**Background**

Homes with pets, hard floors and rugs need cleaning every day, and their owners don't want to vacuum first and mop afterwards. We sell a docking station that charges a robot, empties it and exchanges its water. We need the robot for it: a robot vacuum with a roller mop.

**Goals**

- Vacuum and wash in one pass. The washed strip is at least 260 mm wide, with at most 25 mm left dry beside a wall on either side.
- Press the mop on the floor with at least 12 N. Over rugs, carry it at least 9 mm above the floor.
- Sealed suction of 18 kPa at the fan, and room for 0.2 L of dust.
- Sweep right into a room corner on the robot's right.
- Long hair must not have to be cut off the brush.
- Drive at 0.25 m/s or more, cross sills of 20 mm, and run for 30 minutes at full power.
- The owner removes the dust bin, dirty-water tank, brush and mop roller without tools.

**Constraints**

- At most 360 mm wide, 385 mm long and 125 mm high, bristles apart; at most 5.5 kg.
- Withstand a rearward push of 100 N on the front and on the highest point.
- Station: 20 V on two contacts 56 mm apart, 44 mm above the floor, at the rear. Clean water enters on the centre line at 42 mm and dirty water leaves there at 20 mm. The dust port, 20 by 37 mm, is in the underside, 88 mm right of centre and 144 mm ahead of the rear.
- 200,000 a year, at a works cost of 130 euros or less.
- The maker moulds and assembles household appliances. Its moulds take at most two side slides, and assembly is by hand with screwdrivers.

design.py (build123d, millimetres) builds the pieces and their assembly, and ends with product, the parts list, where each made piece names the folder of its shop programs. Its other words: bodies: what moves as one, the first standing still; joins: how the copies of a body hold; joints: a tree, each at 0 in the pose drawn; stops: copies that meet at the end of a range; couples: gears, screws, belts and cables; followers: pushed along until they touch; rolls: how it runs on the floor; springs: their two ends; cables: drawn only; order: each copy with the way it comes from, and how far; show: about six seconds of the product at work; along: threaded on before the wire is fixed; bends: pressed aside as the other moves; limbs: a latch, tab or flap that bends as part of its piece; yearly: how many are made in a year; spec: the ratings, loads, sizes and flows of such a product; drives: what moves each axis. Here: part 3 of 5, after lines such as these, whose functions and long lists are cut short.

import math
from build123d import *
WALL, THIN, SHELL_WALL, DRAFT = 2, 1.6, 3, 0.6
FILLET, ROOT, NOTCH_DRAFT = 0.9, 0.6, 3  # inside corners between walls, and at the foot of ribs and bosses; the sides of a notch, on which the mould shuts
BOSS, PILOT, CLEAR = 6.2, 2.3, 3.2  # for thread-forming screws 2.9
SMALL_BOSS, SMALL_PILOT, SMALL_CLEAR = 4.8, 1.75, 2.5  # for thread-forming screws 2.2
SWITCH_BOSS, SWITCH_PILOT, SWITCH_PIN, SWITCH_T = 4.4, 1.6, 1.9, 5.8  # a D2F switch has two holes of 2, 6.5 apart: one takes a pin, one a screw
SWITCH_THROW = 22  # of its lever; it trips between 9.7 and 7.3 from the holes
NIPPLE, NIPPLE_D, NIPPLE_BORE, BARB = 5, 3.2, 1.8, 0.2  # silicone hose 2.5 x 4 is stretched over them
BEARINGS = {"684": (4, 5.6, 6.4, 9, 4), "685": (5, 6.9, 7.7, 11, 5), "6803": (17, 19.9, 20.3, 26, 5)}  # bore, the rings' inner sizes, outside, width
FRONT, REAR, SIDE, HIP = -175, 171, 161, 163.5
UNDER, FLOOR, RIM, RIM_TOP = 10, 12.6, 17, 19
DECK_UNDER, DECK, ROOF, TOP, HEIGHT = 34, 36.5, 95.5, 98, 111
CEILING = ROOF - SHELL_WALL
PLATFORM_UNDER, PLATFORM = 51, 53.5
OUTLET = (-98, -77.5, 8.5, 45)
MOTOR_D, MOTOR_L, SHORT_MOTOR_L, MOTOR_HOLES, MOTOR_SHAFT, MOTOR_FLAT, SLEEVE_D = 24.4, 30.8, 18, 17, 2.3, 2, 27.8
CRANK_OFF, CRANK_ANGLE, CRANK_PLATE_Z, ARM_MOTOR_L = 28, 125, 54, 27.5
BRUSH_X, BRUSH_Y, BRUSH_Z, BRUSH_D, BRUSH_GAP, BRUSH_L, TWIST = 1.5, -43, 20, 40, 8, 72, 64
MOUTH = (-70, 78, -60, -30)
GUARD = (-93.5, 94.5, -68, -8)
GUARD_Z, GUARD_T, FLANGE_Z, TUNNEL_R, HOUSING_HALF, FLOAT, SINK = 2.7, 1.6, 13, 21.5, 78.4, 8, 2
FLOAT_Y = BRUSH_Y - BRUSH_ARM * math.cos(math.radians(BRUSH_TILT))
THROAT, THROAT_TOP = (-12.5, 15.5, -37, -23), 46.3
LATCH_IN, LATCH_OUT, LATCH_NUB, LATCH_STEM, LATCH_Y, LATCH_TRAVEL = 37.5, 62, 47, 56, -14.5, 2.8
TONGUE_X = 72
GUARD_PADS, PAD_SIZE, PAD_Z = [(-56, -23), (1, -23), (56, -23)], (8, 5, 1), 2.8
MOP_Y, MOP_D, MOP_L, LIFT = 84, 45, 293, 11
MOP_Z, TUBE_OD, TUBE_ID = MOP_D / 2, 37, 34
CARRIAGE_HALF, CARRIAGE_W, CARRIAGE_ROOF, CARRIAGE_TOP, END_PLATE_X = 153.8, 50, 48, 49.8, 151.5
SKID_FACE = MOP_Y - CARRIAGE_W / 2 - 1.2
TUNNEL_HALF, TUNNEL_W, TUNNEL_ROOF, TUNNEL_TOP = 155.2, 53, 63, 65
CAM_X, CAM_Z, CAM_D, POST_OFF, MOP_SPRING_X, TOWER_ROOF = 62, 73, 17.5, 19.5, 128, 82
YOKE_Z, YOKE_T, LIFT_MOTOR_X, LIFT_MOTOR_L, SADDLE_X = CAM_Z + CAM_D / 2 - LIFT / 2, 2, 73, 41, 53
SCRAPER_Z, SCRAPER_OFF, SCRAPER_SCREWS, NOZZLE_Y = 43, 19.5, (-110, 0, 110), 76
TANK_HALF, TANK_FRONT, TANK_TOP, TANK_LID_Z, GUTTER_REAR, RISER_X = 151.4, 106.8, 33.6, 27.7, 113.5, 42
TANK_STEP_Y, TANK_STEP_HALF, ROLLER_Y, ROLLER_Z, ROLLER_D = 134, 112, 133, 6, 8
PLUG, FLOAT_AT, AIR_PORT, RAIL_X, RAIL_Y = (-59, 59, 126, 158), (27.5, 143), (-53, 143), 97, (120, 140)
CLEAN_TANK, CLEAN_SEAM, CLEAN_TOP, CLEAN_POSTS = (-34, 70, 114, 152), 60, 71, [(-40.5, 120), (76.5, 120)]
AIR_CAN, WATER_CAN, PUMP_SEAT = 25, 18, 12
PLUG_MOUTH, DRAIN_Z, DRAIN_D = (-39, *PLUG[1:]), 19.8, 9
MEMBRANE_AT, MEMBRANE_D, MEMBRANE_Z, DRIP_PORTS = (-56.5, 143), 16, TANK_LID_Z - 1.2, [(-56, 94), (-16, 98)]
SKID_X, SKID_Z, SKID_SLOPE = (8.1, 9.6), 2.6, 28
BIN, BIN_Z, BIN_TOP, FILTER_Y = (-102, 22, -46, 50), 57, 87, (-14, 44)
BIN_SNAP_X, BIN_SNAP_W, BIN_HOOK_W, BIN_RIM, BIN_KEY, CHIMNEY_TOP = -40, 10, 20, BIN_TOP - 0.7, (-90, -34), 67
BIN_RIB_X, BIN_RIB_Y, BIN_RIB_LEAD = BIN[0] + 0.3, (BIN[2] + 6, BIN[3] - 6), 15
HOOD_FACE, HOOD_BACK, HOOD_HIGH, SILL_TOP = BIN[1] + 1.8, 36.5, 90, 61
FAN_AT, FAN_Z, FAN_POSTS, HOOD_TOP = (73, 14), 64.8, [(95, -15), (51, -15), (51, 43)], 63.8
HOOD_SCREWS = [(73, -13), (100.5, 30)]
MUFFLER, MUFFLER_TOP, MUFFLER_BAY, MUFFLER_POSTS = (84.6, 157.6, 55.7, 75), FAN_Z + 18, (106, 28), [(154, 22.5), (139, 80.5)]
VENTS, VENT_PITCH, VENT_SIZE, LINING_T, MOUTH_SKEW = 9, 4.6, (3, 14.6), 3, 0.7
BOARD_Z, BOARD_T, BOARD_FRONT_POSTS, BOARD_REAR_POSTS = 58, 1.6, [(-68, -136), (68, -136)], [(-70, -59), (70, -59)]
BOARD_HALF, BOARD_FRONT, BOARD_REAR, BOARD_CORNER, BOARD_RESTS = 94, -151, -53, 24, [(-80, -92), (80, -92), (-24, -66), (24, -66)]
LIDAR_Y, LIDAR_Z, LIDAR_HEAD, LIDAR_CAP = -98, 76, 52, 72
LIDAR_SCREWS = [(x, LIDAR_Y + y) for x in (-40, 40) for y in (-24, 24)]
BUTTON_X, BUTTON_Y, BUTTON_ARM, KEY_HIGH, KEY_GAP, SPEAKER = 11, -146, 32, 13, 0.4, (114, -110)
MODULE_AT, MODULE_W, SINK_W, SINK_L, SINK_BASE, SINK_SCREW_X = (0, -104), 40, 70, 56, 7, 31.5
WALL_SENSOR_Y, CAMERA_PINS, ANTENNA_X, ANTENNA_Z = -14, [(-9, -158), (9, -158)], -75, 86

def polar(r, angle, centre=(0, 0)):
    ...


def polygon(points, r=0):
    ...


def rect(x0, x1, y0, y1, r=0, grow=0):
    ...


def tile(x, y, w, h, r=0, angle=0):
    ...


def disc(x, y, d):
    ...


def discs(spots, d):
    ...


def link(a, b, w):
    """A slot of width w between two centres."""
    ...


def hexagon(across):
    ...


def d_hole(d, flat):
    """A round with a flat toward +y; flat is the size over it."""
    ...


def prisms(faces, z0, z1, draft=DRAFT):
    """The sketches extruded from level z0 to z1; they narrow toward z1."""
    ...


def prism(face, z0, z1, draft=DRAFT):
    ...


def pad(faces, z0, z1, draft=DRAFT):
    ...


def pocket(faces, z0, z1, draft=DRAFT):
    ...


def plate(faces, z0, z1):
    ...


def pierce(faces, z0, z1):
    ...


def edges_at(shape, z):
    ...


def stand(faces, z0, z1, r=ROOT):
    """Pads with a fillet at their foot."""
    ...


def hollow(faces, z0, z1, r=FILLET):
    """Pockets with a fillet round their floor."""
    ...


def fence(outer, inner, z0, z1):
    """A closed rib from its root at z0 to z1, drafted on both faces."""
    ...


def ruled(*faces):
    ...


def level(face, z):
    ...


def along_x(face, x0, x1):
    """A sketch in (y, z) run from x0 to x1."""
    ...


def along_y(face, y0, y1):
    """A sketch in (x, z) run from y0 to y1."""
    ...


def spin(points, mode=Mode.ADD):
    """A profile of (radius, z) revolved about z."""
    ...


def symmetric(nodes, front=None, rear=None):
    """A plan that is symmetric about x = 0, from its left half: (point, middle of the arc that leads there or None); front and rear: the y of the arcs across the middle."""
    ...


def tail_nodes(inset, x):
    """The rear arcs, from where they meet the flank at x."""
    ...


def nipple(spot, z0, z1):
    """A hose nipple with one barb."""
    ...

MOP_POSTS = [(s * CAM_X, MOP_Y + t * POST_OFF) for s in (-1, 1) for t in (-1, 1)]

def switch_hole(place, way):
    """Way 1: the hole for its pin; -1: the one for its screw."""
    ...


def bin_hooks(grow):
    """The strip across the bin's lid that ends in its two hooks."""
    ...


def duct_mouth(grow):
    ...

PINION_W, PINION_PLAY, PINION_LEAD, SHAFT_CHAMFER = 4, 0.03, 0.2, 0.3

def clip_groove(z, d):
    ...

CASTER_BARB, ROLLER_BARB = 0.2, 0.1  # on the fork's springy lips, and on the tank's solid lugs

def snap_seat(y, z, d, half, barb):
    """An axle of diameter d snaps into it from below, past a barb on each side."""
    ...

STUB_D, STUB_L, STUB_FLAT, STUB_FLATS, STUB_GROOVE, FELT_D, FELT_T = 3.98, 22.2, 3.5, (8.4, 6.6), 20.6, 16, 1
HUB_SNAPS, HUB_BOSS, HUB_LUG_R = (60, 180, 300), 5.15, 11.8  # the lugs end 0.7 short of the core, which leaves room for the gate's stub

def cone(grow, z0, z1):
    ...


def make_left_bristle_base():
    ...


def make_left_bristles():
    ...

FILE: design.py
def make_right_bristle_base():
    return mirror(make_left_bristle_base(), Plane.XZ)


def make_right_bristles():
    return mirror(make_left_bristles(), Plane.XZ)


def make_brush_hub():
    with BuildPart() as hub:
        add(cone(-1.78, 0.2, 6.8))
        plate([Rot(0, 0, 120 * k) * rect(8.6, HUB_LUG_R, -1.5, 1.5) for k in range(3)], 0.2, 1.5)
        spin([(3.9, 2), (7.9, 2), (8, 7), (3.8, 7)], Mode.SUBTRACT)
        pierce([disc(0, 0, 8.2), *(tile(*polar(8, 120 * k), 8, 7.4, 0, 120 * k) for k in range(3))], HUB_BOSS, 7)  # the clip's way in
        pierce([tile(*polar(10.1, a), 2, 3.6, 0, a) for a in HUB_SNAPS], 0, 4.6)
        for a in HUB_SNAPS:  # springy fingers: a brush half pulls off with about 15 N
            pierce([Rot(0, 0, a) * rect(4.2, 11, s * 1.5, s * 2.3) for s in (-1, 1)], 0, 7)
            pierce(Rot(0, 0, a) * rect(4.2, 8.2, -2, 2), 1.5, 7)
        pierce(d_hole(3.95, 3.47), 0, 7)
    return hub.part


def make_stub():
    """From the end in the gear case to the end in the brush."""
    with BuildPart() as stub:
        Cylinder(STUB_D / 2, STUB_L, align=(Align.CENTER, Align.CENTER, Align.MIN))
        chamfer(stub.edges().filter_by(GeomType.CIRCLE), SHAFT_CHAMFER)
        flat = rect(-STUB_D, STUB_D, STUB_FLAT - STUB_D / 2, STUB_D)
        pierce(flat, 0, STUB_FLATS[0])
        pierce(flat, STUB_L - STUB_FLATS[1], STUB_L)
        clip_groove(STUB_GROOVE, STUB_D)
    return stub.part


def make_felt_washer():
    with BuildPart() as washer:
        extrude(disc(0, 0, FELT_D), FELT_T)
        Hole(STUB_D / 2, FELT_T)
    return washer.part


def arch(r, foot):
    """The brush tunnel's section, with drafted legs."""
    top = [polar(r, a, (BRUSH_Y, BRUSH_Z)) for a in (1, 90, 179)]
    feet = [(BRUSH_Y + s * (r + (BRUSH_Z - foot) * math.tan(math.radians(1))), foot) for s in (-1, 1)]
    return Face(Wire([Edge.make_three_point_arc(*top), Edge.make_line(top[2], feet[0]), Edge.make_line(*feet), Edge.make_line(feet[1], top[0])]))


def make_brush_housing():
    span = lambda half: rect(BRUSH_X - half, BRUSH_X + half, -90, 10)
    with BuildPart() as housing:
        add(along_x(arch(TUNNEL_R + 1.8, FLANGE_Z), BRUSH_X - HOUSING_HALF, BRUSH_X + HOUSING_HALF))
        plate([rect(BRUSH_X - HOUSING_HALF, BRUSH_X + HOUSING_HALF, -74, -19), rect(-88, 89, -20, -5)], FLANGE_Z, FLANGE_Z + 1.8)
        fillet([e for e in edges_at(housing.part, FLANGE_Z + 1.8).filter_by(Axis.X) if abs(e.center().Y - BRUSH_Y) < TUNNEL_R + 2 and e.length > HOUSING_HALF], ROOT)
        ledge = FLANGE_Z - FLOAT_Y * math.tan(math.radians(SINK))
        add(along_x(polygon([(-6.8, FLANGE_Z + 1), (-5, FLANGE_Z + 1), (-5, ledge), (2, ledge), (2, ledge + 1.8), (-6.7, ledge + 1.8)]), -88, 89))  # lands on the cover's rests when the robot is lifted
        pad(rect(*THROAT, 2, 1.7), 26, THROAT_TOP)
        pad([tile(x, -14, 1.2, 16) for x in (-30, 0, 30)], FLANGE_Z + 1, FLANGE_Z + 4)
        room = (along_x(arch(TUNNEL_R, FLANGE_Z - 1), -90, 90) & prism(span(HOUSING_HALF - THIN + 0.2), FLANGE_Z - 1, TOP)).solid()
        add(room.fillet(FILLET, room.edges().filter_by(GeomType.ELLIPSE)), mode=Mode.SUBTRACT)
        pocket(rect(*THROAT, 2, 0.1), BRUSH_Z + 2, THROAT_TOP + 1)
        add(along_x(link((BRUSH_Y, BRUSH_Z), (BRUSH_Y, 0), 12.3), -90, 90), mode=Mode.SUBTRACT)  # take the gear cases' bosses
        windows = [rect(s * (LATCH_STEM - 4 - LATCH_TRAVEL), s * (LATCH_STEM + 2.6), LATCH_Y - 3.6, LATCH_Y + 3.6) for s in (-1, 1)]
        pierce(windows + [tile(s * TONGUE_X, -68.5, 7.6, 3.6) for s in (-1, 1)], FLANGE_Z, FLANGE_Z + 1.8 + ROOT)
    return housing.part


def guard_section(rise):
    bottom = [(GUARD[2], 9.6 + rise), (-55, GUARD_Z + rise), (-24.5, GUARD_Z + rise), (GUARD[3], 11.3 + rise)]
    face = polygon([*bottom, (GUARD[3], 30), (GUARD[2], 30)])
    return face.fillet_2d(6, face.vertices().group_by(Axis.Y)[0])


def make_guard():
    floor = FLANGE_Z - 1.7
    latch = lambda s, grow: rect(s * LATCH_IN, s * LATCH_OUT, LATCH_Y - 4.3, LATCH_Y + 4.3, 0.6, grow)
    with BuildPart() as guard:
        above = along_x(guard_section(0), GUARD[0], GUARD[1])
        add(above.cut(along_x(guard_section(GUARD_T + 0.1), -100, 100)))
        beam, *boxes = [rib & along_x(guard_section(0.8), -100, 100) for rib in prisms([rect(-76, 79, -21.4, -19.9), *(latch(s, 1.5) for s in (-1, 1))], 3, FLANGE_Z)]
        add(beam)
        fillet(guard.edges(Select.NEW).filter_by(Axis.X), ROOT)
        add(boxes)
        plate(rect(-76, 79, GUARD[2], GUARD[2] + THIN), 10.2, FLANGE_Z)
        for s in (-1, 1):  # tongues hook over the housing's front bar
            add(along_x(polygon([(-69.9, 10.4), (-67.5, 10.4), (-67.5, 13), (-68.4, 13), (-68.4, 16.5), (-71.6, 16.5), (-71.6, 15), (-69.9, 15)]), s * TONGUE_X - 3.5, s * TONGUE_X + 3.5))
        mouth = rect(*MOUTH)
        pierce(mouth.fillet_2d(8, mouth.vertices().group_by(Axis.Y)[0]), 0, 10)
        pocket([latch(s, 0) for s in (-1, 1)], 3, floor)
        pierce([rect(s * (LATCH_IN - 0.3), s * (LATCH_STEM + 0.1), LATCH_Y - 2.5, LATCH_Y + 2.5) for s in (-1, 1)], floor, FLANGE_Z)
        pierce([rect(s * (LATCH_STEM - 9.4), s * (LATCH_STEM - 5), LATCH_Y - 3.6, LATCH_Y + 3.6) for s in (-1, 1)], floor, FLANGE_Z)  # keyholes, beyond the latches' travel
        plate([rect(s * (LATCH_IN - 0.5), s * (LATCH_IN + 2), LATCH_Y - 1, LATCH_Y + 1) for s in (-1, 1)], 8.4, 10.4)  # spring pegs
        pierce([rect(s * (LATCH_IN - 0.3), s * (LATCH_IN + 1), LATCH_Y - 1, LATCH_Y + 1) for s in (-1, 1)], 10.4, FLANGE_Z)
        pierce([tile(x, -30.5, 12, 8.5, 0.5) for x in (-81, 86)], GUARD_Z, GUARD_Z + 0.3)
        pad([tile(x, y, *PAD_SIZE[:2], 1, 0) for x, y in GUARD_PADS], GUARD_Z + GUARD_T + 0.4, PAD_Z)  # seats of the felt pads
        add([along_x(guard_section(-1), x - 0.3, x + 0.3).cut(along_x(guard_section(0.3), -100, 100), prism(rect(-100, 100, -80, LIP_SECTION[-1][0]), 0, TOP, 0)) for x in MOUTH[:2]], mode=Mode.SUBTRACT)  # seams
    return guard.part


def make_latch():
    """Drawn in its profile: x as on the robot, y up."""
    with BuildPart() as latch:
        slide = polygon([(LATCH_NUB, 7), (LATCH_NUB + 4, 7), (LATCH_NUB + 4, 9.5), (LATCH_OUT - 0.4, 9.5), (LATCH_OUT - 0.4, 11.1), (LATCH_NUB, 11.1)])
        pad(slide, 0, 4)
        pad(slide, 0, -4)
        plate(polygon([(LATCH_STEM - 4, 10), (LATCH_STEM, 10), (LATCH_STEM, 15), (LATCH_STEM + 5, 15), (LATCH_STEM + 5, 15.4), (LATCH_STEM + 1.5, 20.4), (LATCH_STEM - 1, 20.4), (LATCH_STEM - 1, 17), (LATCH_STEM - 4, 15)]), -2.3, 2.3)
        plate(rect(LATCH_STEM - 4, LATCH_STEM, FLANGE_Z + 0.15, FLANGE_Z + 1.5), -3.4, 3.4)  # wings keep it in the guard
        plate(rect(LATCH_NUB - 2, LATCH_NUB + 1, 8.4, 10.4), -1, 1)
    return latch.part


LIP_SECTION = [(-29.8, GUARD_Z), (-27.4, 0.8), (-26.4, 0.8), (-26.4, GUARD_Z)]


def make_guard_lip():
    with BuildPart() as lip:
        extrude(Plane.YZ.offset(MOUTH[0]) * polygon(LIP_SECTION), MOUTH[1] - MOUTH[0])
    return lip.part


def make_guard_pad():
    with BuildPart() as felt:
        extrude(tile(0, 0, *PAD_SIZE[:2], 1), PAD_SIZE[2])
    return felt.part


def make_bellows():
    """A diaphragm with a fold that rolls as the housing floats. Its cuff is stretched over the throat, and its flange bonded under the cradle."""
    cuff, top = THROAT_TOP - 2.5, PLATFORM_UNDER
    section = [(1.3, cuff), (1.3, THROAT_TOP), (3.3, 49.6), (4.6, 49.6), (6.4, 47.3), (6.9, 47.3), (8.6, top), (12, top), (12, top - 1), (9, top - 1), (7.4, 46.6), (6, 46.6), (4.2, 48.9), (3.7, 48.9), (2.2, THROAT_TOP), (2.2, cuff)]
    with BuildPart() as bellows:
        add(Solid.sweep(Plane.XZ.offset(-THROAT[2] - 2) * polygon([(THROAT[1] + out, z) for out, z in section]), rect(*THROAT, 2).outer_wire()))
    return bellows.part


# ================================================================ mop
# An end plate's frame: z runs along the roller from the plate's outer face, and y is up.
MOP_MOTOR_D, MOP_MOTOR_L, MOP_MOTOR_FACE, MOP_MOTOR_HOLES, DOG_AF, DOG_Z = 28, 63, 88, 21, 12, 96
PLATE_HALF, PLATE_SHOULDER, PLATE_R, TONGUE_OFF, HOOK_Z = 19, 12, 13.5, 6.5, 18.5
HINGE_T, HINGE_D, HINGE_NECK, SADDLE_W, ROOT_BEARING_Z, SLEEVE_MOUTH, MOP_LEAD_X = 3.8, 3.6, 10.5, 7, 6, 15, 150.3
HINGE_X, HINGE_Z = END_PLATE_X - HINGE_T / 2, CARRIAGE_ROOF - HINGE_D / 2
SADDLE_SCREWS = [(HINGE_X - 4, MOP_Y + s * (HINGE_NECK + 0.2 + SADDLE_W / 2)) for s in (-1, 1)]
SCRAPER_HALF, SCRAPER_T, SCRAPER_FLANGE, SCRAPER_DROP = 143, 0.8, (-4.6, 3.2), 7
WATER_BAR, WATER_BAR_TOP, GALLERY_HALF, GALLERY_TOP = (-132, 132, NOZZLE_Y - 4, NOZZLE_Y + 4), CARRIAGE_ROOF + 0.4, 120, 51.5
WATER_BAR_UNDER = WATER_BAR_TOP - 2.7
WATER_HOLES = [(s * 28 * (k + 0.5), NOZZLE_Y, d) for k, d in enumerate((1, 1, 1.1, 1.1, 1.1)) for s in (-1, 1)]  # wider away from the feed, so that all give alike
SCRAPER_SPOTS = [(x, MOP_Y + s * SCRAPER_OFF) for s in (-1, 1) for x in SCRAPER_SCREWS]
CARRIAGE = (-CARRIAGE_HALF, CARRIAGE_HALF, MOP_Y - CARRIAGE_W / 2, MOP_Y + CARRIAGE_W / 2)


def beside(x0, x1, y0, y1):
    """At both edges of an end plate; y counts outward from them."""
    return [rect(x0, x1, MOP_Y + s * (PLATE_HALF + y0), MOP_Y + s * (PLATE_HALF + y1)) for s in (-1, 1)]


def hook_windows():
    """Through the carriage's roof, down to the ledges for the idler block's hooks."""
    within = prism(rect(*CARRIAGE, 5, -1.6), HOOK_Z, CARRIAGE_TOP, 0)
    return [within & window for window in prisms(beside(-CARRIAGE_HALF, 3.5 - END_PLATE_X, 0, 2.4), HOOK_Z, CARRIAGE_TOP, -NOTCH_DRAFT)]


def make_mop_carriage():
    gallery = lambda grow: rect(-GALLERY_HALF, GALLERY_HALF, *WATER_BAR[2:], 3, grow)
    with BuildPart() as carriage:
        pad(rect(*CARRIAGE, 5), 14, CARRIAGE_TOP)
        pad([rect(x - 5, x + 5, SKID_FACE, CARRIAGE[2] + 1) for x in SCRAPER_SCREWS], 14, 30)  # skids take the roller's drag to the chassis
        pad(gallery(-0.2), CARRIAGE_TOP, GALLERY_TOP)
        hollow(rect(*CARRIAGE, 5, -1.7), 14, CARRIAGE_ROOF)
        pocket(tile(0, MOP_Y, 2 * (CARRIAGE_HALF - 1.7), 2 * PLATE_HALF + 1), 14, CARRIAGE_ROOF)  # square at the ends, for the idler block and the saddles
        pocket(rect(-170, 170, TANK_FRONT - 0.2, 130), TANK_TOP + 0.6, 13, -NOTCH_DRAFT)
        pierce(rect(*WATER_BAR, 3, 0.1), CARRIAGE_ROOF, WATER_BAR_TOP)  # locates the water bar
        pocket(gallery(-1.8), WATER_BAR_TOP, GALLERY_TOP - THIN)
        pad(discs(MOP_POSTS, 7.2), CARRIAGE_TOP, YOKE_Z)
        pocket(discs(MOP_POSTS, 4), CARRIAGE_ROOF, YOKE_Z - 8)
        pad(discs(SCRAPER_SPOTS, 4.6), CARRIAGE_ROOF, SCRAPER_Z)
        plate([disc(s * MOP_SPRING_X, MOP_Y, 6.6) for s in (-1, 1)], CARRIAGE_TOP, CARRIAGE_TOP + 2)
        add(nipple((0, NOZZLE_Y), GALLERY_TOP, CARRIAGE_TOP + 8))
        pierce(discs(MOP_POSTS + SCRAPER_SPOTS, SMALL_PILOT) + [disc(0, NOZZLE_Y, NIPPLE_BORE)], SCRAPER_Z, TOP)
        # the motor's end: its plate swings out between two guides, which take the motor's torque
        pad(beside(END_PLATE_X - 3, END_PLATE_X + 1.1, 0.1, 2.4), CARRIAGE_ROOF, MOP_Z)
        gap = lambda x, half, z: level(rect(END_PLATE_X + x, CARRIAGE_HALF + 3, MOP_Y - PLATE_HALF - half, MOP_Y + PLATE_HALF + half), z)
        add(ruled(gap(-0.2, 1.5, 13), gap(0.15, -0.2, HINGE_Z - 1.5)), mode=Mode.SUBTRACT)
        pierce([tile(HINGE_X - 1.5, MOP_Y, 7, 6, 1), *discs(SADDLE_SCREWS, SMALL_CLEAR)], CARRIAGE_ROOF, CARRIAGE_TOP)
        # the idler's end: ledges for its hooks, which the mould reaches through the roof
        pad(beside(-END_PLATE_X - 1.1, 3.4 - END_PLATE_X, 0.1, 2.3), HOOK_Z, 14.5)
        add(hook_windows(), mode=Mode.SUBTRACT)
        pierce([tile(1.05 - END_PLATE_X, MOP_Y + s * TONGUE_OFF, 2.3, 5.2) for s in (-1, 1)], CARRIAGE_ROOF, CARRIAGE_TOP)
    return carriage.part


def make_hinge_plate():
    """The motor hangs on its trunnions, and its hollow spigot carries a bearing 6803 and the lead."""
    mid, up, bore = HINGE_T / 2, HINGE_Z - MOP_Z, BEARINGS["6803"][0]
    body = symmetric([((PLATE_HALF, 0), None), ((PLATE_HALF, PLATE_SHOULDER - 1.5), None), ((HINGE_NECK, PLATE_SHOULDER + 4), None), ((HINGE_NECK, up + 1.2), None)])
    with BuildPart() as hinge:
        for face in (0, HINGE_T):
            pad([disc(0, 0, 2 * PLATE_R), body], mid, face)
        add(along_x(disc(up, mid, HINGE_D), -HINGE_NECK - SADDLE_W, HINGE_NECK + SADDLE_W))
        pad(disc(0, 0, bore + 2.8), HINGE_T, ROOT_BEARING_Z, 2)
        plate(disc(0, 0, bore + 0.04), ROOT_BEARING_Z, ROOT_BEARING_Z + 2.8)
        pad(disc(0, 0, bore + 0.04), ROOT_BEARING_Z + 2.8, SLEEVE_MOUTH + 1, 1)
        pocket(disc(0, 0, bore - 3.2), 0, SLEEVE_MOUTH + 1)
        pocket(rect(-1.7, 1.7, 5, 30), 0, END_PLATE_X - MOP_LEAD_X + 1.6)
        pocket(rect(-1.6, 1.6, 5, 8.6), 0, HINGE_T)
    return hinge.part


def make_hinge_saddle():
    """Its screw draws a trunnion against the carriage's roof, so that the motor stays where it is swung. The screw is at the origin, the roof at z = 0."""
    reach, deep = HINGE_X - SADDLE_SCREWS[0][0], HINGE_D + 1.6
    with BuildPart() as saddle:
        pad(rect(-2.3, reach + 2.1, -SADDLE_W / 2, SADDLE_W / 2, 0.5), -deep, 0)
        pierce(rect(reach - HINGE_D / 2 - 0.05, reach + 3, -SADDLE_W, SADDLE_W), 0.04 - HINGE_D, 0)
        pierce(disc(0, 0, SMALL_PILOT), -deep, 0)
    return saddle.part


def make_motor_sleeve():
    """The motor lies in it in heat-conducting paste."""
    with BuildPart() as sleeve:
        pad(disc(0, 0, 33), SLEEVE_MOUTH, MOP_MOTOR_FACE + 2)
        pad(disc(0, 0, 15), MOP_MOTOR_FACE + 2, MOP_MOTOR_FACE + 6.4)
        hollow(disc(0, 0, 29.8), SLEEVE_MOUTH, MOP_MOTOR_FACE + 0.4, ROOT)
        pad(disc(0, 0, MOP_MOTOR_D - 1.4), MOP_MOTOR_FACE + 0.4, MOP_MOTOR_FACE, 20)  # seats the motor clear of the fillet
        pierce(disc(0, 0, 11.96), MOP_MOTOR_FACE + 2.2, MOP_MOTOR_FACE + 7)  # seat of a shaft seal 6 x 12 x 4
        pierce([disc(0, 0, 10.1), *(disc(s * MOP_MOTOR_HOLES / 2, 0, 2.7) for s in (-1, 1))], MOP_MOTOR_FACE, MOP_MOTOR_FACE + 3)
    return sleeve.part


def make_sleeve_cap():
    """Welded into the sleeve and onto the spigot, it shuts the motor in and holds the bearing on."""
    foot, m, r = ROOT_BEARING_Z + BEARINGS["6803"][4], SLEEVE_MOUTH, BEARINGS["6803"][0] / 2 + 0.03
    with BuildPart() as cap:
        spin([(r, foot), (9.9, foot), (10.1, m - 1.8), (16.45, m - 1.8), (16.5, m), (14.87, m), (14.8, m + 2.6), (13.3, m + 2.6), (13.2, m), (10.2, m), (10.1, m + 2.6), (3, m + 2.6), (3, m + 1), (r - 0.05, m + 1)])
    return cap.part


def make_bearing_cup():
    """Stretched over the bearing, which it holds between two lips, it turns with the roller; its ribs close the tube's mouth, and let the roller slide off."""
    r, z, out, width = TUBE_ID / 2, ROOT_BEARING_Z, BEARINGS["6803"][3] / 2, BEARINGS["6803"][4]
    ribs = [(r + more, z + up) for more, up in ((-0.3, -1), (-0.3, 0), (0.2, 0.6), (0.2, 1.2), (-0.3, 1.8), (-0.3, 2.8), (0.2, 3.4), (0.2, 4), (-0.9, width + 0.8))]
    with BuildPart() as cup:
        spin([(out - 1, z), (out - 1, z - 1), *ribs, (out - 0.1, z + width + 0.8), (out - 0.6, z + width + 0.3), (out - 0.6, z + width), (out - 0.1, z + width), (out - 0.1, z)])
    return cup.part


def make_sleeve_plug():
    """A grommet in the cap: 0.4 larger than its hole, and 0.4 tight on the motor's round, sheathed lead."""
    z = SLEEVE_MOUTH + 2.6
    with BuildPart() as plug:
        spin([(1.3, z - 3.6), (2.8, z - 3.6), (3.2, z - 2.4), (3.2, z), (5, z), (5, z + 1.5), (1.3, z + 1.5)])
    return plug.part


def make_idler_block():
    """Two tongues locate it in the carriage's roof, and two square hooks on hanging arms hold it up. Pinching the arms' ends lets it go."""
    roof, top, hook, w = CARRIAGE_ROOF - MOP_Z, CARRIAGE_TOP - MOP_Z, HOOK_Z - MOP_Z + 0.1, PLATE_HALF - 0.1
    arm = [(w - 3, roof - 4), (w - 3, -6), (10.9, -12), (10.9, -17), (13.5, -17), (13.5, -13), (w, -7), (w, hook), (w + 1, hook), (w + 1, hook + 0.6), (w, hook + 3.4), (w, roof - 4)]
    tongues = [polygon([(s * TONGUE_OFF + x, y) for x, y in ((-2.5, 2), (2.5, 2), (2.5, top - 0.8), (1.7, top), (-1.7, top), (-2.5, top - 0.8))]) for s in (-1, 1)]
    with BuildPart() as block:
        pad([disc(0, 0, 2 * PLATE_R), rect(-10.5, 10.5, 0, roof), *tongues], 0, 2)
        pad([rect(-w, w, roof - 4.5, roof), *(polygon([(s * x, y) for x, y in arm]) for s in (-1, 1))], 0, 3.2)
        pad(disc(0, 0, 26), 2, 4.6, 5)
        pocket(disc(0, 0, 22.4), 0, 2.8)
        spin([(0, 4.6), (3.8, 4.6), (3.4, 6), (2.51, 6), (2.51, 10), (2.2, 11), (0, 11)])  # carries a bearing 685
        pocket(disc(0, 0, 2), 2.8, 9.4)
    return block.part


def make_mop_tube():
    with BuildPart() as tube:
        extrude(disc(0, 0, TUBE_OD).cut(disc(0, 0, TUBE_ID)).face(), MOP_L)
    return tube.part


def make_mop_pile():
    with BuildPart() as pile:
        extrude(disc(0, 0, MOP_D).cut(disc(0, 0, TUBE_OD)).face(), MOP_L)
        fillet([e for e in pile.edges().filter_by(GeomType.CIRCLE) if e.radius > TUBE_OD / 2 + 1], 2)
    return pile.part


def tube_plug(hub):
    r = TUBE_ID / 2 - 0.03
    spin([(0, 0), (r - 0.1, 0), (r, 8), (r - 1.5, 8), (r - 1.6, 1.8), (hub + 0.1, 1.8), (hub, 8), (0, 8)])


def make_drive_web():
    with BuildPart() as web:
        tube_plug(8.8)
        fillet(edges_at(web.part, 1.8), FILLET)
        stand(disc(0, 0, 17.8), 0, -1.9, FILLET)  # shuts the dog in
        hollow(hexagon(DOG_AF + 0.2), 8, -0.3, ROOT)
    return web.part


def make_end_plug():
    with BuildPart() as plug:
        tube_plug(7.4)
        fillet(edges_at(plug.part, 1.8), FILLET)
        spin([(0, 0), (4.4, 0), (4.5, 2), (5.48, 2), (5.48, 7), (5.9, 8), (0, 8)], Mode.SUBTRACT)  # seat of a bearing 685
    return plug.part

def make_drive_dog():
    with BuildPart() as dog:
        pad(hexagon(DOG_AF), 0, 9)
        chamfer(dog.edges().group_by(Axis.Z)[-1], 0.8)
        pierce(d_hole(5.97, 5.47), 0, 9)
    return dog.part


def make_scraper():
    """The flange's top lies on z = 0, with its screws on the x axis."""
    y0, y1, t = *SCRAPER_FLANGE, SCRAPER_T
    with BuildPart() as scraper:
        section = polygon([(y1, 0), (y0, 0), (y0, -SCRAPER_DROP), (y0 + t, -SCRAPER_DROP), (y0 + t, -t), (y1, -t)])
        for corner, r in (((y0, 0), 2 * t), ((y0 + t, -t), t)):
            section = section.fillet_2d(r, [section.vertices().sort_by_distance(corner)[0]])
        extrude(Plane.YZ.offset(-SCRAPER_HALF) * section, 2 * SCRAPER_HALF)
        pierce([disc(x, 0, SMALL_CLEAR) for x in SCRAPER_SCREWS], -t, 0)
    return scraper.part


def make_water_bar():
    with BuildPart() as bar:
        extrude(level(rect(*WATER_BAR, 3), WATER_BAR_UNDER), WATER_BAR_TOP - WATER_BAR_UNDER)
        pierce(rect(*WATER_BAR, 3, -1.8), WATER_BAR_TOP - 1.5, WATER_BAR_TOP)
        pierce([disc(*hole) for hole in WATER_HOLES], WATER_BAR_UNDER, WATER_BAR_TOP)
    return bar.part


CAMSHAFT_D, CAMSHAFT_L, CAMSHAFT_FLAT, CAMSHAFT_FLATS, YOKE_L, YOKE_W = 4, 129, 3.5, 5.5, 47, 8


def make_lift_cam():
    with BuildPart() as cam:
        extrude(disc(0, -LIFT / 2, CAM_D), 6)
        pocket(disc(0, -LIFT / 2, CAM_D - 3.6).cut(disc(0, 0, 7.4)).face(), 6, 1.8, 0)
        pad(disc(0, 0, 6.4), 6, 12.5)
        pierce(d_hole(CAMSHAFT_D - 0.03, CAMSHAFT_FLAT - 0.03), 0, 13)
    return cam.part


def make_camshaft():
    with BuildPart() as shaft:
        Cylinder(CAMSHAFT_D / 2, CAMSHAFT_L)
        chamfer(shaft.edges().filter_by(GeomType.CIRCLE), SHAFT_CHAMFER)
        flat = rect(-CAMSHAFT_D, CAMSHAFT_D, CAMSHAFT_FLAT - CAMSHAFT_D / 2, CAMSHAFT_D)
        for s in (-1, 1):
            pierce(flat, s * (CAMSHAFT_L / 2 - CAMSHAFT_FLATS), s * CAMSHAFT_L / 2)
    return shaft.part


def make_yoke():
    with BuildPart() as yoke:
        extrude(tile(0, 0, YOKE_W, YOKE_L, 2), YOKE_T)
        with GridLocations(0, 2 * POST_OFF, 1, 2):
            Hole(SMALL_CLEAR / 2, YOKE_T)
    return yoke.part


# ================================================================ water tanks
def tank_plan(inset, front, half=TANK_HALF):
    return symmetric([((half - inset, front), None), *tail_nodes(inset + 0.1, half - inset)], rear=REAR - inset - 0.1)


def drain_port():
    return along_y(disc(0, DRAIN_Z, DRAIN_D), REAR - 3.4, REAR + 60)


def make_dirty_tank(cored=True):
    floor, half = UNDER + 2.3, TANK_HALF - 0.4
    with BuildPart() as tank:
        loft([level(tank_plan(0.3, TANK_FRONT + 0.3), UNDER), level(tank_plan(0, TANK_FRONT), TANK_TOP)], ruled=True)
        fillet([e for e in tank.edges().group_by(Axis.Z)[0] if e.geom_type != GeomType.LINE], 4)
        hollow(tank_plan(2.6, GUTTER_REAR - 3, half), TANK_LID_Z, floor, 2)
        loft([level(tank_plan(1.5, TANK_FRONT - 1), TANK_LID_Z), level(tank_plan(1.4, TANK_FRONT - 1), TANK_TOP)], ruled=True, mode=Mode.SUBTRACT)
        stand(rect(2.4 - TANK_HALF, TANK_HALF - 2.4, GUTTER_REAR - 2, GUTTER_REAR + 2), floor, TANK_LID_Z, FILLET)  # the wall between the chamber and the gutter
        hollow(rect(1.9 - TANK_HALF, TANK_HALF - 1.9, TANK_FRONT + 1.7, GUTTER_REAR), TANK_LID_Z, floor)  # the gutter under the scraper
        pocket(rect(1.1 - TANK_HALF, TANK_HALF - 1.1, TANK_FRONT - 1, TANK_FRONT + 3), TANK_TOP, MOP_Z + 1.5, NOTCH_DRAFT)
        lip = [(TANK_FRONT + y, MOP_Z + z) for y, z in ((0.8, -1.2), (-1.2, 0.8), (-1.2, 1.5), (0.8, 1.5))]
        add(along_x(polygon(lip), -SCRAPER_HALF, SCRAPER_HALF))  # stands in the pile, and leads the water into the gutter
        stand([rect(s * RISER_X - 5.4, s * RISER_X + 5.4, GUTTER_REAR + 1, 148, 2) for s in (-1, 1)], floor, TANK_LID_Z - 2.4)  # risers, with a weir at their top
        hollow([rect(s * RISER_X - 4, s * RISER_X + 4, GUTTER_REAR - 2, 146.6, 1) for s in (-1, 1)], TANK_LID_Z + 0.1, floor, ROOT)
        pad(rect(-RISER_X - 5.2, -RISER_X - 4.05, GUTTER_REAR + 3, 146), TANK_LID_Z - 2.4, TANK_LID_Z)  # keeps the spill from the air port
        stand(disc(*FLOAT_AT, 17), floor, TANK_LID_Z - 2)
        hollow(disc(*FLOAT_AT, 14.2), TANK_LID_Z - 2, floor, ROOT)
        pocket(tile(FLOAT_AT[0], FLOAT_AT[1] - 8, 4, 5), TANK_LID_Z, floor)
        pierce([rect(-TANK_STEP_HALF, TANK_STEP_HALF, TANK_STEP_Y, REAR + 1), tile(0, ROLLER_Y, 19, 11, 1)], UNDER, UNDER + 0.7)
        pad([tile(s * 5.9, ROLLER_Y, 2.6, 7, 0.7) for s in (-1, 1)], UNDER + 1, ROLLER_Z - 2.6)  # 0.6 from the roller, clear of its gate's stub
        add(snap_seat(ROLLER_Y, ROLLER_Z, 2, SKID_X[0], ROLLER_BARB), mode=Mode.SUBTRACT)
        ramp = 3 + (UNDER + 1 - SKID_Z) / math.tan(math.radians(SKID_SLOPE))
        skid = along_x(polygon([(ROLLER_Y + s * y, z) for s in (-1, 1) for y, z in ((3, SKID_Z), (ramp, UNDER + 1))[::s]]), -20, 20)
        add([skid & prism(rect(s * SKID_X[0], s * SKID_X[1], TANK_FRONT, REAR), UNDER + 1, 0) for s in (-1, 1)])  # ride over sills, and shut the pin in
        if cored:
            add(drain_port(), mode=Mode.SUBTRACT)
    return tank.part


def rail_cores():
    section = [(RAIL_Y[0] - 1, 2.4), (RAIL_Y[1] + 1, 2.4), (RAIL_Y[1] + 1, 4.3), (RAIL_Y[0] + 4, 4.3), (RAIL_Y[0] - 1, 5.4)]
    return [along_x(polygon([(y, TANK_LID_Z + z) for y, z in section]), s * (RAIL_X + 1.7), s * 200) for s in (-1, 1)]


def make_tank_lid(cored=True):
    top = TANK_LID_Z + 1.8
    with BuildPart() as lid:
        extrude(level(tank_plan(1.7, GUTTER_REAR), TANK_LID_Z), 1.8)
        pierce([rect(*PLUG_MOUTH, 8, -3), disc(*AIR_PORT, 3.4)], TANK_LID_Z, top)
        pad([tile(s * RISER_X, GUTTER_REAR + 0.9, 7.98, 1.6) for s in (-1, 1)], TANK_LID_Z, UNDER + 5.5)  # blades that dip into the risers, welded to their sides
        pad([polygon([(s * (RAIL_X + x), y) for x, y in ((0, RAIL_Y[0]), (2, RAIL_Y[0]), (4, RAIL_Y[0] + 5), (4, RAIL_Y[1]), (0, RAIL_Y[1]))]) for s in (-1, 1)], top, DECK_UNDER - 0.3)
        add(fence(disc(*MEMBRANE_AT, MEMBRANE_D), disc(*MEMBRANE_AT, MEMBRANE_D - 3), TANK_LID_Z, MEMBRANE_Z))
        add(along_x(polygon([(115, top), (118.4, top), (118.2, 33.3), (117.9, 33.6), (117, 33.6), (115.2, 32.6)]), -2, 8))  # passes the deck's catch
        if cored:
            add(rail_cores(), mode=Mode.SUBTRACT)
    return lid.part


def make_tank_plug():
    top = TANK_LID_Z + 1.8
    with BuildPart() as plug:
        extrude(level(rect(*PLUG, 8), top), 1.5)
        plate(rect(*PLUG_MOUTH, 8, -2.65).cut(rect(*PLUG_MOUTH, 8, -4.65)).face(), top - 3.4, top)
        pad(disc(*AIR_PORT, 8), top, DECK_UNDER - 1.3)
        pad(disc(*AIR_PORT, 7.9), DECK_UNDER - 1.3, DECK_UNDER - 0.3, 45)  # seals under the air pump's port, and clears the deck elsewhere
        pierce(disc(*AIR_PORT, 3), top, DECK)
    return plug.part


def make_rear_roller():
    with BuildPart() as roller:
        spin([(1.1, -4), (ROLLER_D / 2, -4), (ROLLER_D / 2, 4), (1.1, 4)])
        fillet([e for e in roller.edges().filter_by(GeomType.CIRCLE) if e.radius > 2], 1.5)
    return roller.part


PUMP_SLEEVE_T, PUMP_SLEEVE_OVER = 2.2, 4


def make_pump_sleeve(can):
    """Cut from rubber tube; it is squeezed by a quarter between the pump and its seat."""
    with BuildPart() as sleeve:
        extrude(disc(0, 0, can + PUMP_SLEEVE_OVER), PUMP_SEAT)
        Hole((can + PUMP_SLEEVE_OVER) / 2 - PUMP_SLEEVE_T, PUMP_SEAT)
    return sleeve.part


def make_air_pump_sleeve():
    return make_pump_sleeve(AIR_CAN)


def make_water_pump_sleeve():
    return make_pump_sleeve(WATER_CAN)


def clean_half(z):
    pad(rect(*CLEAN_TANK, 6), CLEAN_SEAM, z)
    pocket(rect(*CLEAN_TANK, 6, -WALL), CLEAN_SEAM, z + math.copysign(WALL, CLEAN_SEAM - z))


CLEAN_FILL, CLEAN_DRAW, CLEAN_VENT = (-17, 138), (54, 141), (-22, 123)  # the vent is the overflow too


def make_clean_tank():
    with BuildPart() as tank:
        plate([link(spot, (min(max(spot[0], -28), 64), spot[1] + 2), 7.4) for spot in CLEAN_POSTS], CLEAN_SEAM - THIN, CLEAN_SEAM)
        clean_half(DECK + 1.2)
        pierce(rect(*CLEAN_TANK, 6, -0.95), CLEAN_SEAM - 1.2, CLEAN_SEAM)  # step joint
        pierce(discs(CLEAN_POSTS, CLEAR), CLEAN_SEAM - THIN, CLEAN_SEAM)
    return tank.part


def make_clean_lid():
    with BuildPart() as lid:
        clean_half(CLEAN_TOP)
        plate(rect(*CLEAN_TANK, 6, -1).cut(rect(*CLEAN_TANK, 6, -WALL)).face(), CLEAN_SEAM - 1.1, CLEAN_SEAM)
        add([nipple(spot, CLEAN_TOP, CLEAN_TOP + NIPPLE) for spot in (CLEAN_FILL, CLEAN_DRAW, CLEAN_VENT)])
        pad(disc(*CLEAN_DRAW, NIPPLE_D), CLEAN_TOP - 1, CLEAN_TOP - 7)  # takes the dip hose
        pocket(discs([CLEAN_FILL, CLEAN_DRAW, CLEAN_VENT], NIPPLE_BORE), CLEAN_TOP - 7, CLEAN_TOP + NIPPLE)
    return lid.part


# ================================================================ bin and air path
FILTER = (8.9, 18.4, FILTER_Y[0] - 2, FILTER_Y[1] + 2)
FILTER_SEAL, FILTER_SEAL_WEB, FILTER_SEAL_T, FILTER_Z = (62, 27), 3, 2.2, 72.5
LID_SEAL_T, INLET_FLAP, INLET_FLAP_T = 1, (THROAT[0] - 3, THROAT[1] + 3, THROAT[2] - 3, THROAT[3] + 4.6), 0.6


def bin_snaps(section):
    """A section of (distance out from the wall, depth under BIN_TOP), at the front and the rear wall."""
    return [along_x(polygon([(y + s * u, BIN_TOP - v) for u, v in section]), BIN_SNAP_X - BIN_SNAP_W / 2, BIN_SNAP_X + BIN_SNAP_W / 2) for y, s in ((BIN[2], -1), (BIN[3], 1))]


def bin_window():
    return along_x(tile(sum(FILTER_Y) / 2, FILTER_Z, *(v - 2 * FILTER_SEAL_WEB for v in FILTER_SEAL), 1), BIN[1] - WALL - 0.6, BIN[1] + 60)


def make_bin(cored=True):
    floor = BIN_Z + WALL
    with BuildPart() as box:
        pad(rect(*BIN, 4), BIN_RIM, BIN_Z)
        chamfer(box.edges().group_by(Axis.Z)[0], 0.6)
        hollow(rect(*BIN, 4, -WALL), BIN_RIM, floor)
        pocket(rect(FILTER[0], BIN[1] - WALL, FILTER[2] - 0.5, FILTER[3] + 0.3), BIN_RIM, floor)  # square for the filter's seal
        add(bin_snaps([(-0.3, 0.7), (0.8, 0.7), (0.8, 1.2), (-0.3, 2.3)]))
        stand([rect(*INLET_FLAP, 4), disc(*BIN_KEY, 11)], floor, CHIMNEY_TOP, FILLET)  # the inlet's chimney, and a dome for the cradle's key
        pad(disc(*BIN_KEY, 10.8), CHIMNEY_TOP, CHIMNEY_TOP + THIN)
        pocket([rect(*THROAT, 2, 1.5), disc(*BIN_KEY, 7.6)], BIN_Z, CHIMNEY_TOP)
        ribs = [rect(FILTER[0] - 1.8, BIN[1] - 1, FILTER[2] - 1.9, FILTER[2] - 0.1), rect(FILTER[0] - 1.8, FILTER[0], FILTER[2] - 1, FILTER[2] + 3), rect(FILTER[0] - 1.8, FILTER[0], FILTER[3] - 3, BIN[3] - 1)]
        pad(ribs, floor, BIN_TOP - 3)  # press the filter on its seal
        pierce(rect(OUTLET[0] + 4, OUTLET[1] - 5, OUTLET[2] + 5, OUTLET[3] - 5, 2), BIN_Z, floor)
        if cored:
            add(bin_window(), mode=Mode.SUBTRACT)
    return box.part


def make_filter_seal():
    with BuildPart() as seal:
        extrude(tile(0, 0, *FILTER_SEAL, 2), FILTER_SEAL_T)
        pierce(tile(0, 0, *(v - 2 * FILTER_SEAL_WEB for v in FILTER_SEAL), 1), 0, FILTER_SEAL_T)
    return seal.part


def make_lid_seal():
    with BuildPart() as seal:
        extrude(rect(*BIN, 4), LID_SEAL_T)
        pierce(rect(*BIN, 4, -WALL), 0, LID_SEAL_T)
    return seal.part


def make_inlet_flap():
    """Bonded along its rear edge. The air lifts it, and it keeps the dirt in when the bin is carried."""
    with BuildPart() as flap:
        extrude(rect(*INLET_FLAP, 4), INLET_FLAP_T)
    return flap.part


def make_bin_lid():
    skirt = lambda grow: rect(BIN[0] + 2.15, BIN[1] - 2.15, BIN[2] + 2.7, BIN[3] - 2.7, 2, grow)
    with BuildPart() as lid:
        extrude(level(rect(*BIN, 4), BIN_TOP), WALL)
        plate(skirt(0).cut(skirt(-1.3), rect(6, 30, -19, 60)).face(), BIN_TOP - 3, BIN_TOP)
        plate(bin_hooks(0), BIN_TOP, BIN_TOP + WALL)
        plate(list(bin_hooks(0).cut(rect(*BIN, 0, 0.9)).faces()), BIN_TOP - 3, BIN_TOP)
        add(bin_snaps([(1.05, 1), (0.15, 1.9), (0.15, 2.1), (0.9, 3)]))
        add(bin_snaps([(0.15, -WALL), (1.05, -WALL), (1.05, 1), (0.15, 1.9)]), mode=Mode.SUBTRACT)
        pierce([tile(BIN_SNAP_X, y, BIN_SNAP_W + 1, 1.2) for y in (BIN[2] - 0.3, BIN[3] + 0.3)], BIN_TOP, BIN_TOP + WALL)  # the mould reaches the barbs through these
        stand([tile(x, 2, 1.2, 84) for x in (-70, -40, -10)], BIN_TOP, BIN_TOP - 3)  # bear the suction
        stand(tile((BIN[0] + BIN[1]) / 2, 2, 50, 1.6), BIN_TOP + WALL, ROOF - 1)  # grip
    return lid.part


FLAP_FRAME, FLAP_T = (BIN_RIB_X + 0.3, OUTLET[1] + 4, OUTLET[2] - 4, OUTLET[3] + 4), 1.5
FLAP_SLIT = [(OUTLET[0] + 1, OUTLET[2]), (OUTLET[1], OUTLET[2]), (OUTLET[1], OUTLET[3]), (OUTLET[0] + 1, OUTLET[3]), (OUTLET[0] + 1, OUTLET[3] - 3.2), (OUTLET[1] - 3.2, OUTLET[3] - 3.2), (OUTLET[1] - 3.2, OUTLET[2] + 3.2), (OUTLET[0] + 1, OUTLET[2] + 3.2)]


def make_dust_flap():
    with BuildPart() as flap:
        extrude(rect(*FLAP_FRAME, 4), FLAP_T)
        pierce(polygon(FLAP_SLIT, 1), 0, FLAP_T)
    return flap.part


def make_fan_duct():
    def form(w):
        return prisms(rect(HOOD_FACE + w, HOOD_BACK - w, FILTER_Y[0] - 6 + w, FILTER_Y[1] + 6 - w), PLATFORM, HOOD_HIGH - w) + prisms(rect(30, FAN_AT[0] + 22.5 - w, FAN_AT[1] - 22 + w, FAN_AT[1] + 22 - w), PLATFORM, HOOD_TOP - w)

    with BuildPart() as duct:
        add(form(0))
        fillet([e for e in duct.edges() if abs(e.center().X - HOOD_BACK) < 0.5 and abs(e.center().Y - FAN_AT[1]) < 23 and PLATFORM + 1 < e.center().Z < HOOD_TOP + 1], FILLET)
        plate([link(HOOD_SCREWS[0], (HOOD_SCREWS[0][0], 0), 7.6), link(HOOD_SCREWS[1], (85, HOOD_SCREWS[1][1]), 7.6)], PLATFORM, PLATFORM + THIN)
        add([room.fillet(FILLET, room.edges() - edges_at(room, PLATFORM)) for room in form(THIN)], mode=Mode.SUBTRACT)
        add(duct_mouth(0), mode=Mode.SUBTRACT)
        pierce([disc(*FAN_AT, 26), *discs(HOOD_SCREWS, CLEAR)], PLATFORM, HOOD_TOP)
    return duct.part


def muffler_plan(inset):
    """Its mouth follows the shell's flank, 1.6 inside it."""
    (x0, x1, y0, y1), (bay_x, bay_y) = MUFFLER, MUFFLER_BAY
    corners = [(x0 + inset, y0 + inset), (bay_x + inset, y0 + inset), (bay_x + inset, bay_y + inset), (x1 + MOUTH_SKEW - inset, bay_y + inset), (x1 - MOUTH_SKEW - inset, y1 - inset), (x0 + inset, y1 - inset)]
    return polygon(corners, 1)


def make_muffler():
    x0, x1, y0, y1 = MUFFLER
    with BuildPart() as muffler:
        pad(muffler_plan(0), MUFFLER_TOP, TUNNEL_TOP)
        plate([link((x, y), (x - 2, y + math.copysign(8, y0 - y)), 7.4) for x, y in MUFFLER_POSTS], MUFFLER_TOP - THIN, MUFFLER_TOP)
        hollow(muffler_plan(THIN), MUFFLER_TOP, TUNNEL_TOP + THIN, ROOT)
        pocket([rect(x0 + 2.6, FAN_AT[0] + 29.2, y0 - 2, y0 + 4), rect(x1 - 5, x1 + 3, MUFFLER_BAY[1] + 2.8, y1 - 2.8)], MUFFLER_TOP, TUNNEL_TOP + THIN, NOTCH_DRAFT)  # inlet and outlet
        pierce(discs(MUFFLER_POSTS, CLEAR), TUNNEL_TOP, MUFFLER_TOP)
    return muffler.part


def make_muffler_lid():
    with BuildPart() as lid:
        extrude(level(muffler_plan(0).cut(*discs(MUFFLER_POSTS, 7)).face(), MUFFLER_TOP), THIN)
        add(fence(muffler_plan(THIN + 0.05), muffler_plan(THIN + 1.2), MUFFLER_TOP, MUFFLER_TOP - 1))  # tongue of the welded joint
    return lid.part


MUFFLER_FOAM = (MUFFLER_BAY[0] + 3, MUFFLER[1] - 5, MUFFLER_BAY[1] + 3, MUFFLER[3] - 3)
VENT_SEAL, VENT_SEAL_WEB, VENT_SEAL_T = (46, 19.4), 2.4, 2.3


def make_muffler_foam():
    """It lines the lid; the air passes under it."""
    with BuildPart() as foam:
        extrude(rect(*MUFFLER_FOAM, 2), LINING_T)
    return foam.part


def make_vent_seal():
    with BuildPart() as seal:
        extrude(tile(0, 0, *VENT_SEAL, 2), VENT_SEAL_T)
        pierce(tile(0, 0, *(v - 2 * VENT_SEAL_WEB for v in VENT_SEAL), 1), 0, VENT_SEAL_T)
    return seal.part


DUCT_SEAL, DUCT_SEAL_WEB, DUCT_SEAL_T, DUCT_SEAL_Z, FAN_SEAL, FAN_SEAL_T = (68, 33), 4.6, 3, 73.3, (42, 27), 1.5
BIN_SEAL, BIN_SEAL_WEB, BIN_SEAL_T = (41.6, 27.4), 3.5, 3


def make_bin_seal():
    with BuildPart() as seal:
        extrude(tile(0, 0, *BIN_SEAL, 7), BIN_SEAL_T)
        pierce(tile(0, 0, *(v - 2 * BIN_SEAL_WEB for v in BIN_SEAL), 3.5), 0, BIN_SEAL_T)
    return seal.part


def make_duct_seal():
    with BuildPart() as seal:
        extrude(tile(0, 0, *DUCT_SEAL, 2), DUCT_SEAL_T)
        pierce(tile(0, 0, *(v - 2 * DUCT_SEAL_WEB for v in DUCT_SEAL), 1), 0, DUCT_SEAL_T)
    return seal.part


def make_fan_seal():
    with BuildPart() as seal:
        extrude(disc(0, 0, FAN_SEAL[0]), FAN_SEAL_T)
        Hole(FAN_SEAL[1] / 2, FAN_SEAL_T)
    return seal.part


# ================================================================ made electrics
CONTACT_W, CONTACT_T, CONTACT_FOOT, CONTACT_DROP = 10, 0.5, (-4.5, 8.2), 12
BOARD_OUTLINE = [(-BOARD_HALF, BOARD_REAR), (-BOARD_HALF, BOARD_FRONT + BOARD_CORNER), (BOARD_CORNER - BOARD_HALF, BOARD_FRONT), (BOARD_HALF - BOARD_CORNER, BOARD_FRONT), (BOARD_HALF, BOARD_FRONT + BOARD_CORNER), (BOARD_HALF, BOARD_REAR)]

SINK_SCREWS = [(MODULE_AT[0] + s * SINK_SCREW_X, MODULE_AT[1]) for s in (-1, 1)]
SERIES = {"PH": (2, 3.9, 4.5, 6, 8), "XH": (2.5, 4.9, 5.75, 7, 9.8), "VH": (3.96, 3.9, 8.5, 10.9, 16.5)}  # JST: pitch, end allowance, width, height, height when plugged
EDGE_X, EDGE_Y = BOARD_HALF - 6, BOARD_REAR - 6.5
SOCKETS = {  # series, ways, x, y, angle; plugs that fit each other's sockets have their supply on the same pins
    "battery": ("VH", 5, 16, EDGE_Y, 0), "fan": ("VH", 4, 37, EDGE_Y, 0), "dock": ("XH", 3, -2, EDGE_Y, 0), "lift": ("PH", 6, 56, EDGE_Y, 0), "water pump": ("PH", 2, -13, EDGE_Y, 0),
    "lidar": ("PH", 5, -26, EDGE_Y, 0), "air pump": ("PH", 2, -58, EDGE_Y, 0), "camera": ("PH", 5, 24, BUTTON_Y, 0), "carpet": ("PH", 5, -26, BUTTON_Y, 0),
    "arm": ("PH", 6, -EDGE_X, -103, 90), "mop": ("XH", 2, EDGE_X, -100, 90), "speaker": ("PH", 3, EDGE_X, -109, 90),
    **{f"{hand} {what}": (series, ways, s * x, y, angle) for s, hand in ((-1, "right"), (1, "left")) for what, series, ways, x, y, angle in (
        ("wheel", "PH", 8, EDGE_X, -75, 90), ("brush", "XH", 2, EDGE_X, -90, 90), ("side brush", "PH", 2, EDGE_X, -118, 90),
        ("sensors", "PH", 7, 83.2, EDGE_Y, 0), ("front cliff", "PH", 4, 54, BUTTON_Y, 0), ("bumper", "PH", 3, 40, BUTTON_Y, 0))},
}


def make_contact():
    """The foot lies on z = 0, with its screw at the origin."""
    y0, y1, t = *CONTACT_FOOT, CONTACT_T
    with BuildPart() as contact:
        section = polygon([(y0, 0), (y0, t), (y1, t), (y1, -CONTACT_DROP), (y1 - t, -CONTACT_DROP), (y1 - t, 0)])
        for corner, r in (((y1, t), 3 * t), ((y1 - t, 0), 2 * t)):
            section = section.fillet_2d(r, [section.vertices().sort_by_distance(corner)[0]])
        extrude(Plane.YZ.offset(-CONTACT_W / 2) * section, CONTACT_W)
        pierce(disc(0, 0, CLEAR), 0, t)
    return contact.part


def make_main_board():
    with BuildPart() as board:
        extrude(polygon(BOARD_OUTLINE), BOARD_T)
        pierce(discs(BOARD_FRONT_POSTS + BOARD_REAR_POSTS + SINK_SCREWS, CLEAR), 0, BOARD_T)
        pins = [(x + (k - (ways - 1) / 2) * SERIES[series][0], y) for series, ways, x, y, _ in SOCKETS.values() if series == "VH" for k in range(ways)]
        pierce(discs(pins, 1.7), 0, BOARD_T)  # posts of the power plugs
    return board.part


def sink_section():
    half, leg, under, base, top = SINK_W / 2, 7, 4, SINK_BASE, 14.5
    fins = [(x + dx, z) for x in range(25, -26, -5) for dx, z in ((0.9, base), (0.7, top), (-0.7, top), (-0.9, base))]
    return [(-half, base), (-half, 0), (leg - half, 0), (leg - half, under), (half - leg, under), (half - leg, 0), (half, 0), (half, base), *fins]


def make_heat_sink():
    with BuildPart() as sink:
        extrude(Plane.XZ * polygon(sink_section()), SINK_L / 2, both=True)
        pierce([disc(s * SINK_SCREW_X, 0, 3) for s in (-1, 1)], 0, SINK_BASE)  # M3
    return sink.part


# ================================================================ bought parts
def make_screw(d, length, head, high, tapping=True):
    """A pan head with a cross recess."""
    tip = [(0, -length), (d / 10, -length), (d / 2, 0.8 * d - length)] if tapping else [(0, -length), (0.38 * d, -length), (d / 2, 0.12 * d - length)]
    with BuildPart() as screw:
        spin([*tip, (d / 2, 0), (head / 2, 0), (head / 2, 0.55 * high), (0.33 * head, high), (0, high)])
        pierce([tile(0, 0, 0.56 * head, 0.13 * head, 0, a) for a in (0, 90)], 0.4 * high, high)
    return screw.part


def make_ring(outer, inner, length):
    """A bearing's ring, a seal, or a coil spring as fitted."""
    with BuildPart() as ring:
        extrude(disc(0, 0, outer).cut(disc(0, 0, inner)).face(), length)
    return ring.part


def make_pin(d, length):
    with BuildPart() as pin:
        extrude(disc(0, 0, d), length)
        chamfer(pin.edges().filter_by(GeomType.CIRCLE), d / 10)
    return pin.part


def make_e_clip():
    with BuildPart() as clip:
        extrude(disc(0, 0, 7).cut(disc(0, 0, 3.2), rect(0, 4, -1.35, 1.35)).face(), 0.6)
    return clip.part


def make_motor(length, encoder=False):
    """A brushed motor in a 24.4 can; its face lies on z = 0."""
    r, bore = MOTOR_D / 2, MOTOR_SHAFT / 2 + 0.05
    with BuildPart() as motor:
        spin([(bore, 1.5), (3.2, 1.5), (3.2, 0), (r - 0.6, 0), (r, -0.6), (r, 2 - length), (r - 0.3, 2 - length), (r - 0.3, -length), (3, -length), (3, -length - 1.2), (0, -length - 1.2), (0, 3 - length), (bore, 3 - length)])
        pierce([disc(0, s * MOTOR_HOLES / 2, 3) for s in (-1, 1)], -3, 0)
        plate([tile(0, s * 9, 2, 0.4) for s in (-1, 1)], -length - 2.5, -length)
        if encoder:
            plate(disc(0, 0, MOTOR_D - 1.4), -length - 3, -length - 2)
            plate([disc(0, 0, 11), tile(0, 8.6, 9, 3.4)], -length - 5.6, -length - 3)
    return motor.part


def make_motor_shaft(length):
    with BuildPart() as shaft:
        extrude(level(disc(0, 0, MOTOR_SHAFT), 3.1 - length), length + 4.9)
        pierce(rect(-2, 2, MOTOR_FLAT - MOTOR_SHAFT / 2, 2), 1.7, 8)
    return shaft.part


def make_gear_motor(head, head_l, can, length, shaft):
    """A gear motor with its face on z = 0: head is the gearbox's section."""
    with BuildPart() as motor:
        plate(head, -head_l, 0)
        plate(can, -length, -head_l)
        plate([tile(s * 3.5, 0, 0.4, 1.8) for s in (-1, 1)], -length - 2.5, -length)
        pierce(disc(0, 0, shaft + 0.06), -6, 0)
    return motor.part


def make_arm_motor():
    with BuildPart() as motor:
        add(make_gear_motor(tile(0, 0, 12, 10), 12.5, disc(0, 0, 12).intersect(tile(0, 0, 13, 10))[0], ARM_MOTOR_L, 3))
        add(make_ring(4, 3.06, 0.8))
        pierce(discs([(-4.5, 0), (4.5, 0)], 1.6), -2, 0)
    return motor.part


def make_mop_motor():
    with BuildPart() as motor:
        add(make_gear_motor(disc(0, 0, MOP_MOTOR_D), 27, disc(0, 0, MOP_MOTOR_D - 0.4), MOP_MOTOR_L, 6))
        add(make_ring(10, 6.06, 2))
        pierce([disc(s * MOP_MOTOR_HOLES / 2, 0, 2.5) for s in (-1, 1)], -5, 0)
    return motor.part


def make_d_shaft(d, length, flat_from):
    with BuildPart() as shaft:
        extrude(level(disc(0, 0, d), -5.9), length + 5.9)
        pierce(rect(-d, d, d / 2 - 0.5, d), flat_from, length)
    return shaft.part


def make_switch():
    with BuildPart() as case:
        extrude(rect(-6.4, 6.4, -1.5, 5, 0.4), SWITCH_T)
        pierce(discs([switch_hole(Location(), way) for way in (-1, 1)], 2), 0, SWITCH_T)
        add(Solid.make_cylinder(0.65, 3.4, Plane((-5.4, 5.3, 1.2))), mode=Mode.SUBTRACT)
        plate([tile(x, -3, 0.5, 4) for x in (-5.08, 0, 5.08)], 2.3, 3.5)
        for z in (0, 4.6):
            plate(link((-5.4, 4), (-5.4, 5.3), 1.8), z, z + 1.2)
    return case.part


def make_switch_lever():
    with BuildPart() as lever:
        blade = [rect(0, 11.5, -0.15, 0.15), disc(10.2, 0.5, 2.6).cut(rect(0, 12, -2, -0.15)).face()]
        plate([disc(-5.4, 5.3, 1.2), *(Location((-5.4, 5.3), SWITCH_THROW - 0.5) * face for face in blade)], 1.3, 4.5)
    return lever.part


def make_cliff_sensor():
    with BuildPart() as sensor:
        plate(tile(0, 0, 19, 7, 0.6), RIM_TOP, DECK_UNDER)
        plate(tile(0, 0, 10, 4.5), DECK_UNDER, DECK + 3)  # its socket
        with Locations((-3.9, 0, RIM_TOP + 0.9), (3.9, 0, RIM_TOP + 0.9)):
            Sphere(2.9)
    return sensor.part


def make_carpet_sensor():
    with BuildPart() as sensor:
        spin([(0, RIM_TOP + 0.4), (2.4, RIM_TOP + 0.4), (2.4, RIM_TOP + 1.2), (4.4, RIM_TOP + 1.2), (4.4, RIM_TOP), (7, RIM_TOP), (7, DECK_UNDER), (4, DECK_UNDER), (4, DECK + 3), (0, DECK + 3)])
    return sensor.part


def make_wall_sensor():
    with BuildPart() as sensor:
        plate(tile(0, 0, 8, 18.1, 0.5), 0, 10)
        add([along_x(disc(y, 5, 5), -4, -3.2) for y in (-4, 4)], mode=Mode.SUBTRACT)
    return sensor.part


def make_camera():
    with BuildPart() as camera:
        plate(tile(0, 0, 26, 7, 1), -6, 6)
        add([along_y(disc(0, 0, 8), -9, 0), *(along_y(disc(s * 9, 2, 4), -6, 0) for s in (-1, 1))])
        pierce([disc(x, 0, 2) for x, _ in CAMERA_PINS], -6, -2.5)
    return camera.part


def make_lidar():
    ears = [(x, y - LIDAR_Y) for x, y in LIDAR_SCREWS]
    with BuildPart() as base:
        plate([disc(0, 0, 62), link((0, 0), (46, 0), 26)], LIDAR_Z, CEILING - 2.5)
        plate([link((0, 0), ear, 9) for ear in ears], LIDAR_Z + 5, LIDAR_Z + 7)
        pierce(discs(ears, CLEAR), LIDAR_Z, TOP)
        pierce(disc(0, 0, 20.1), LIDAR_Z + 4, TOP)
    return base.part
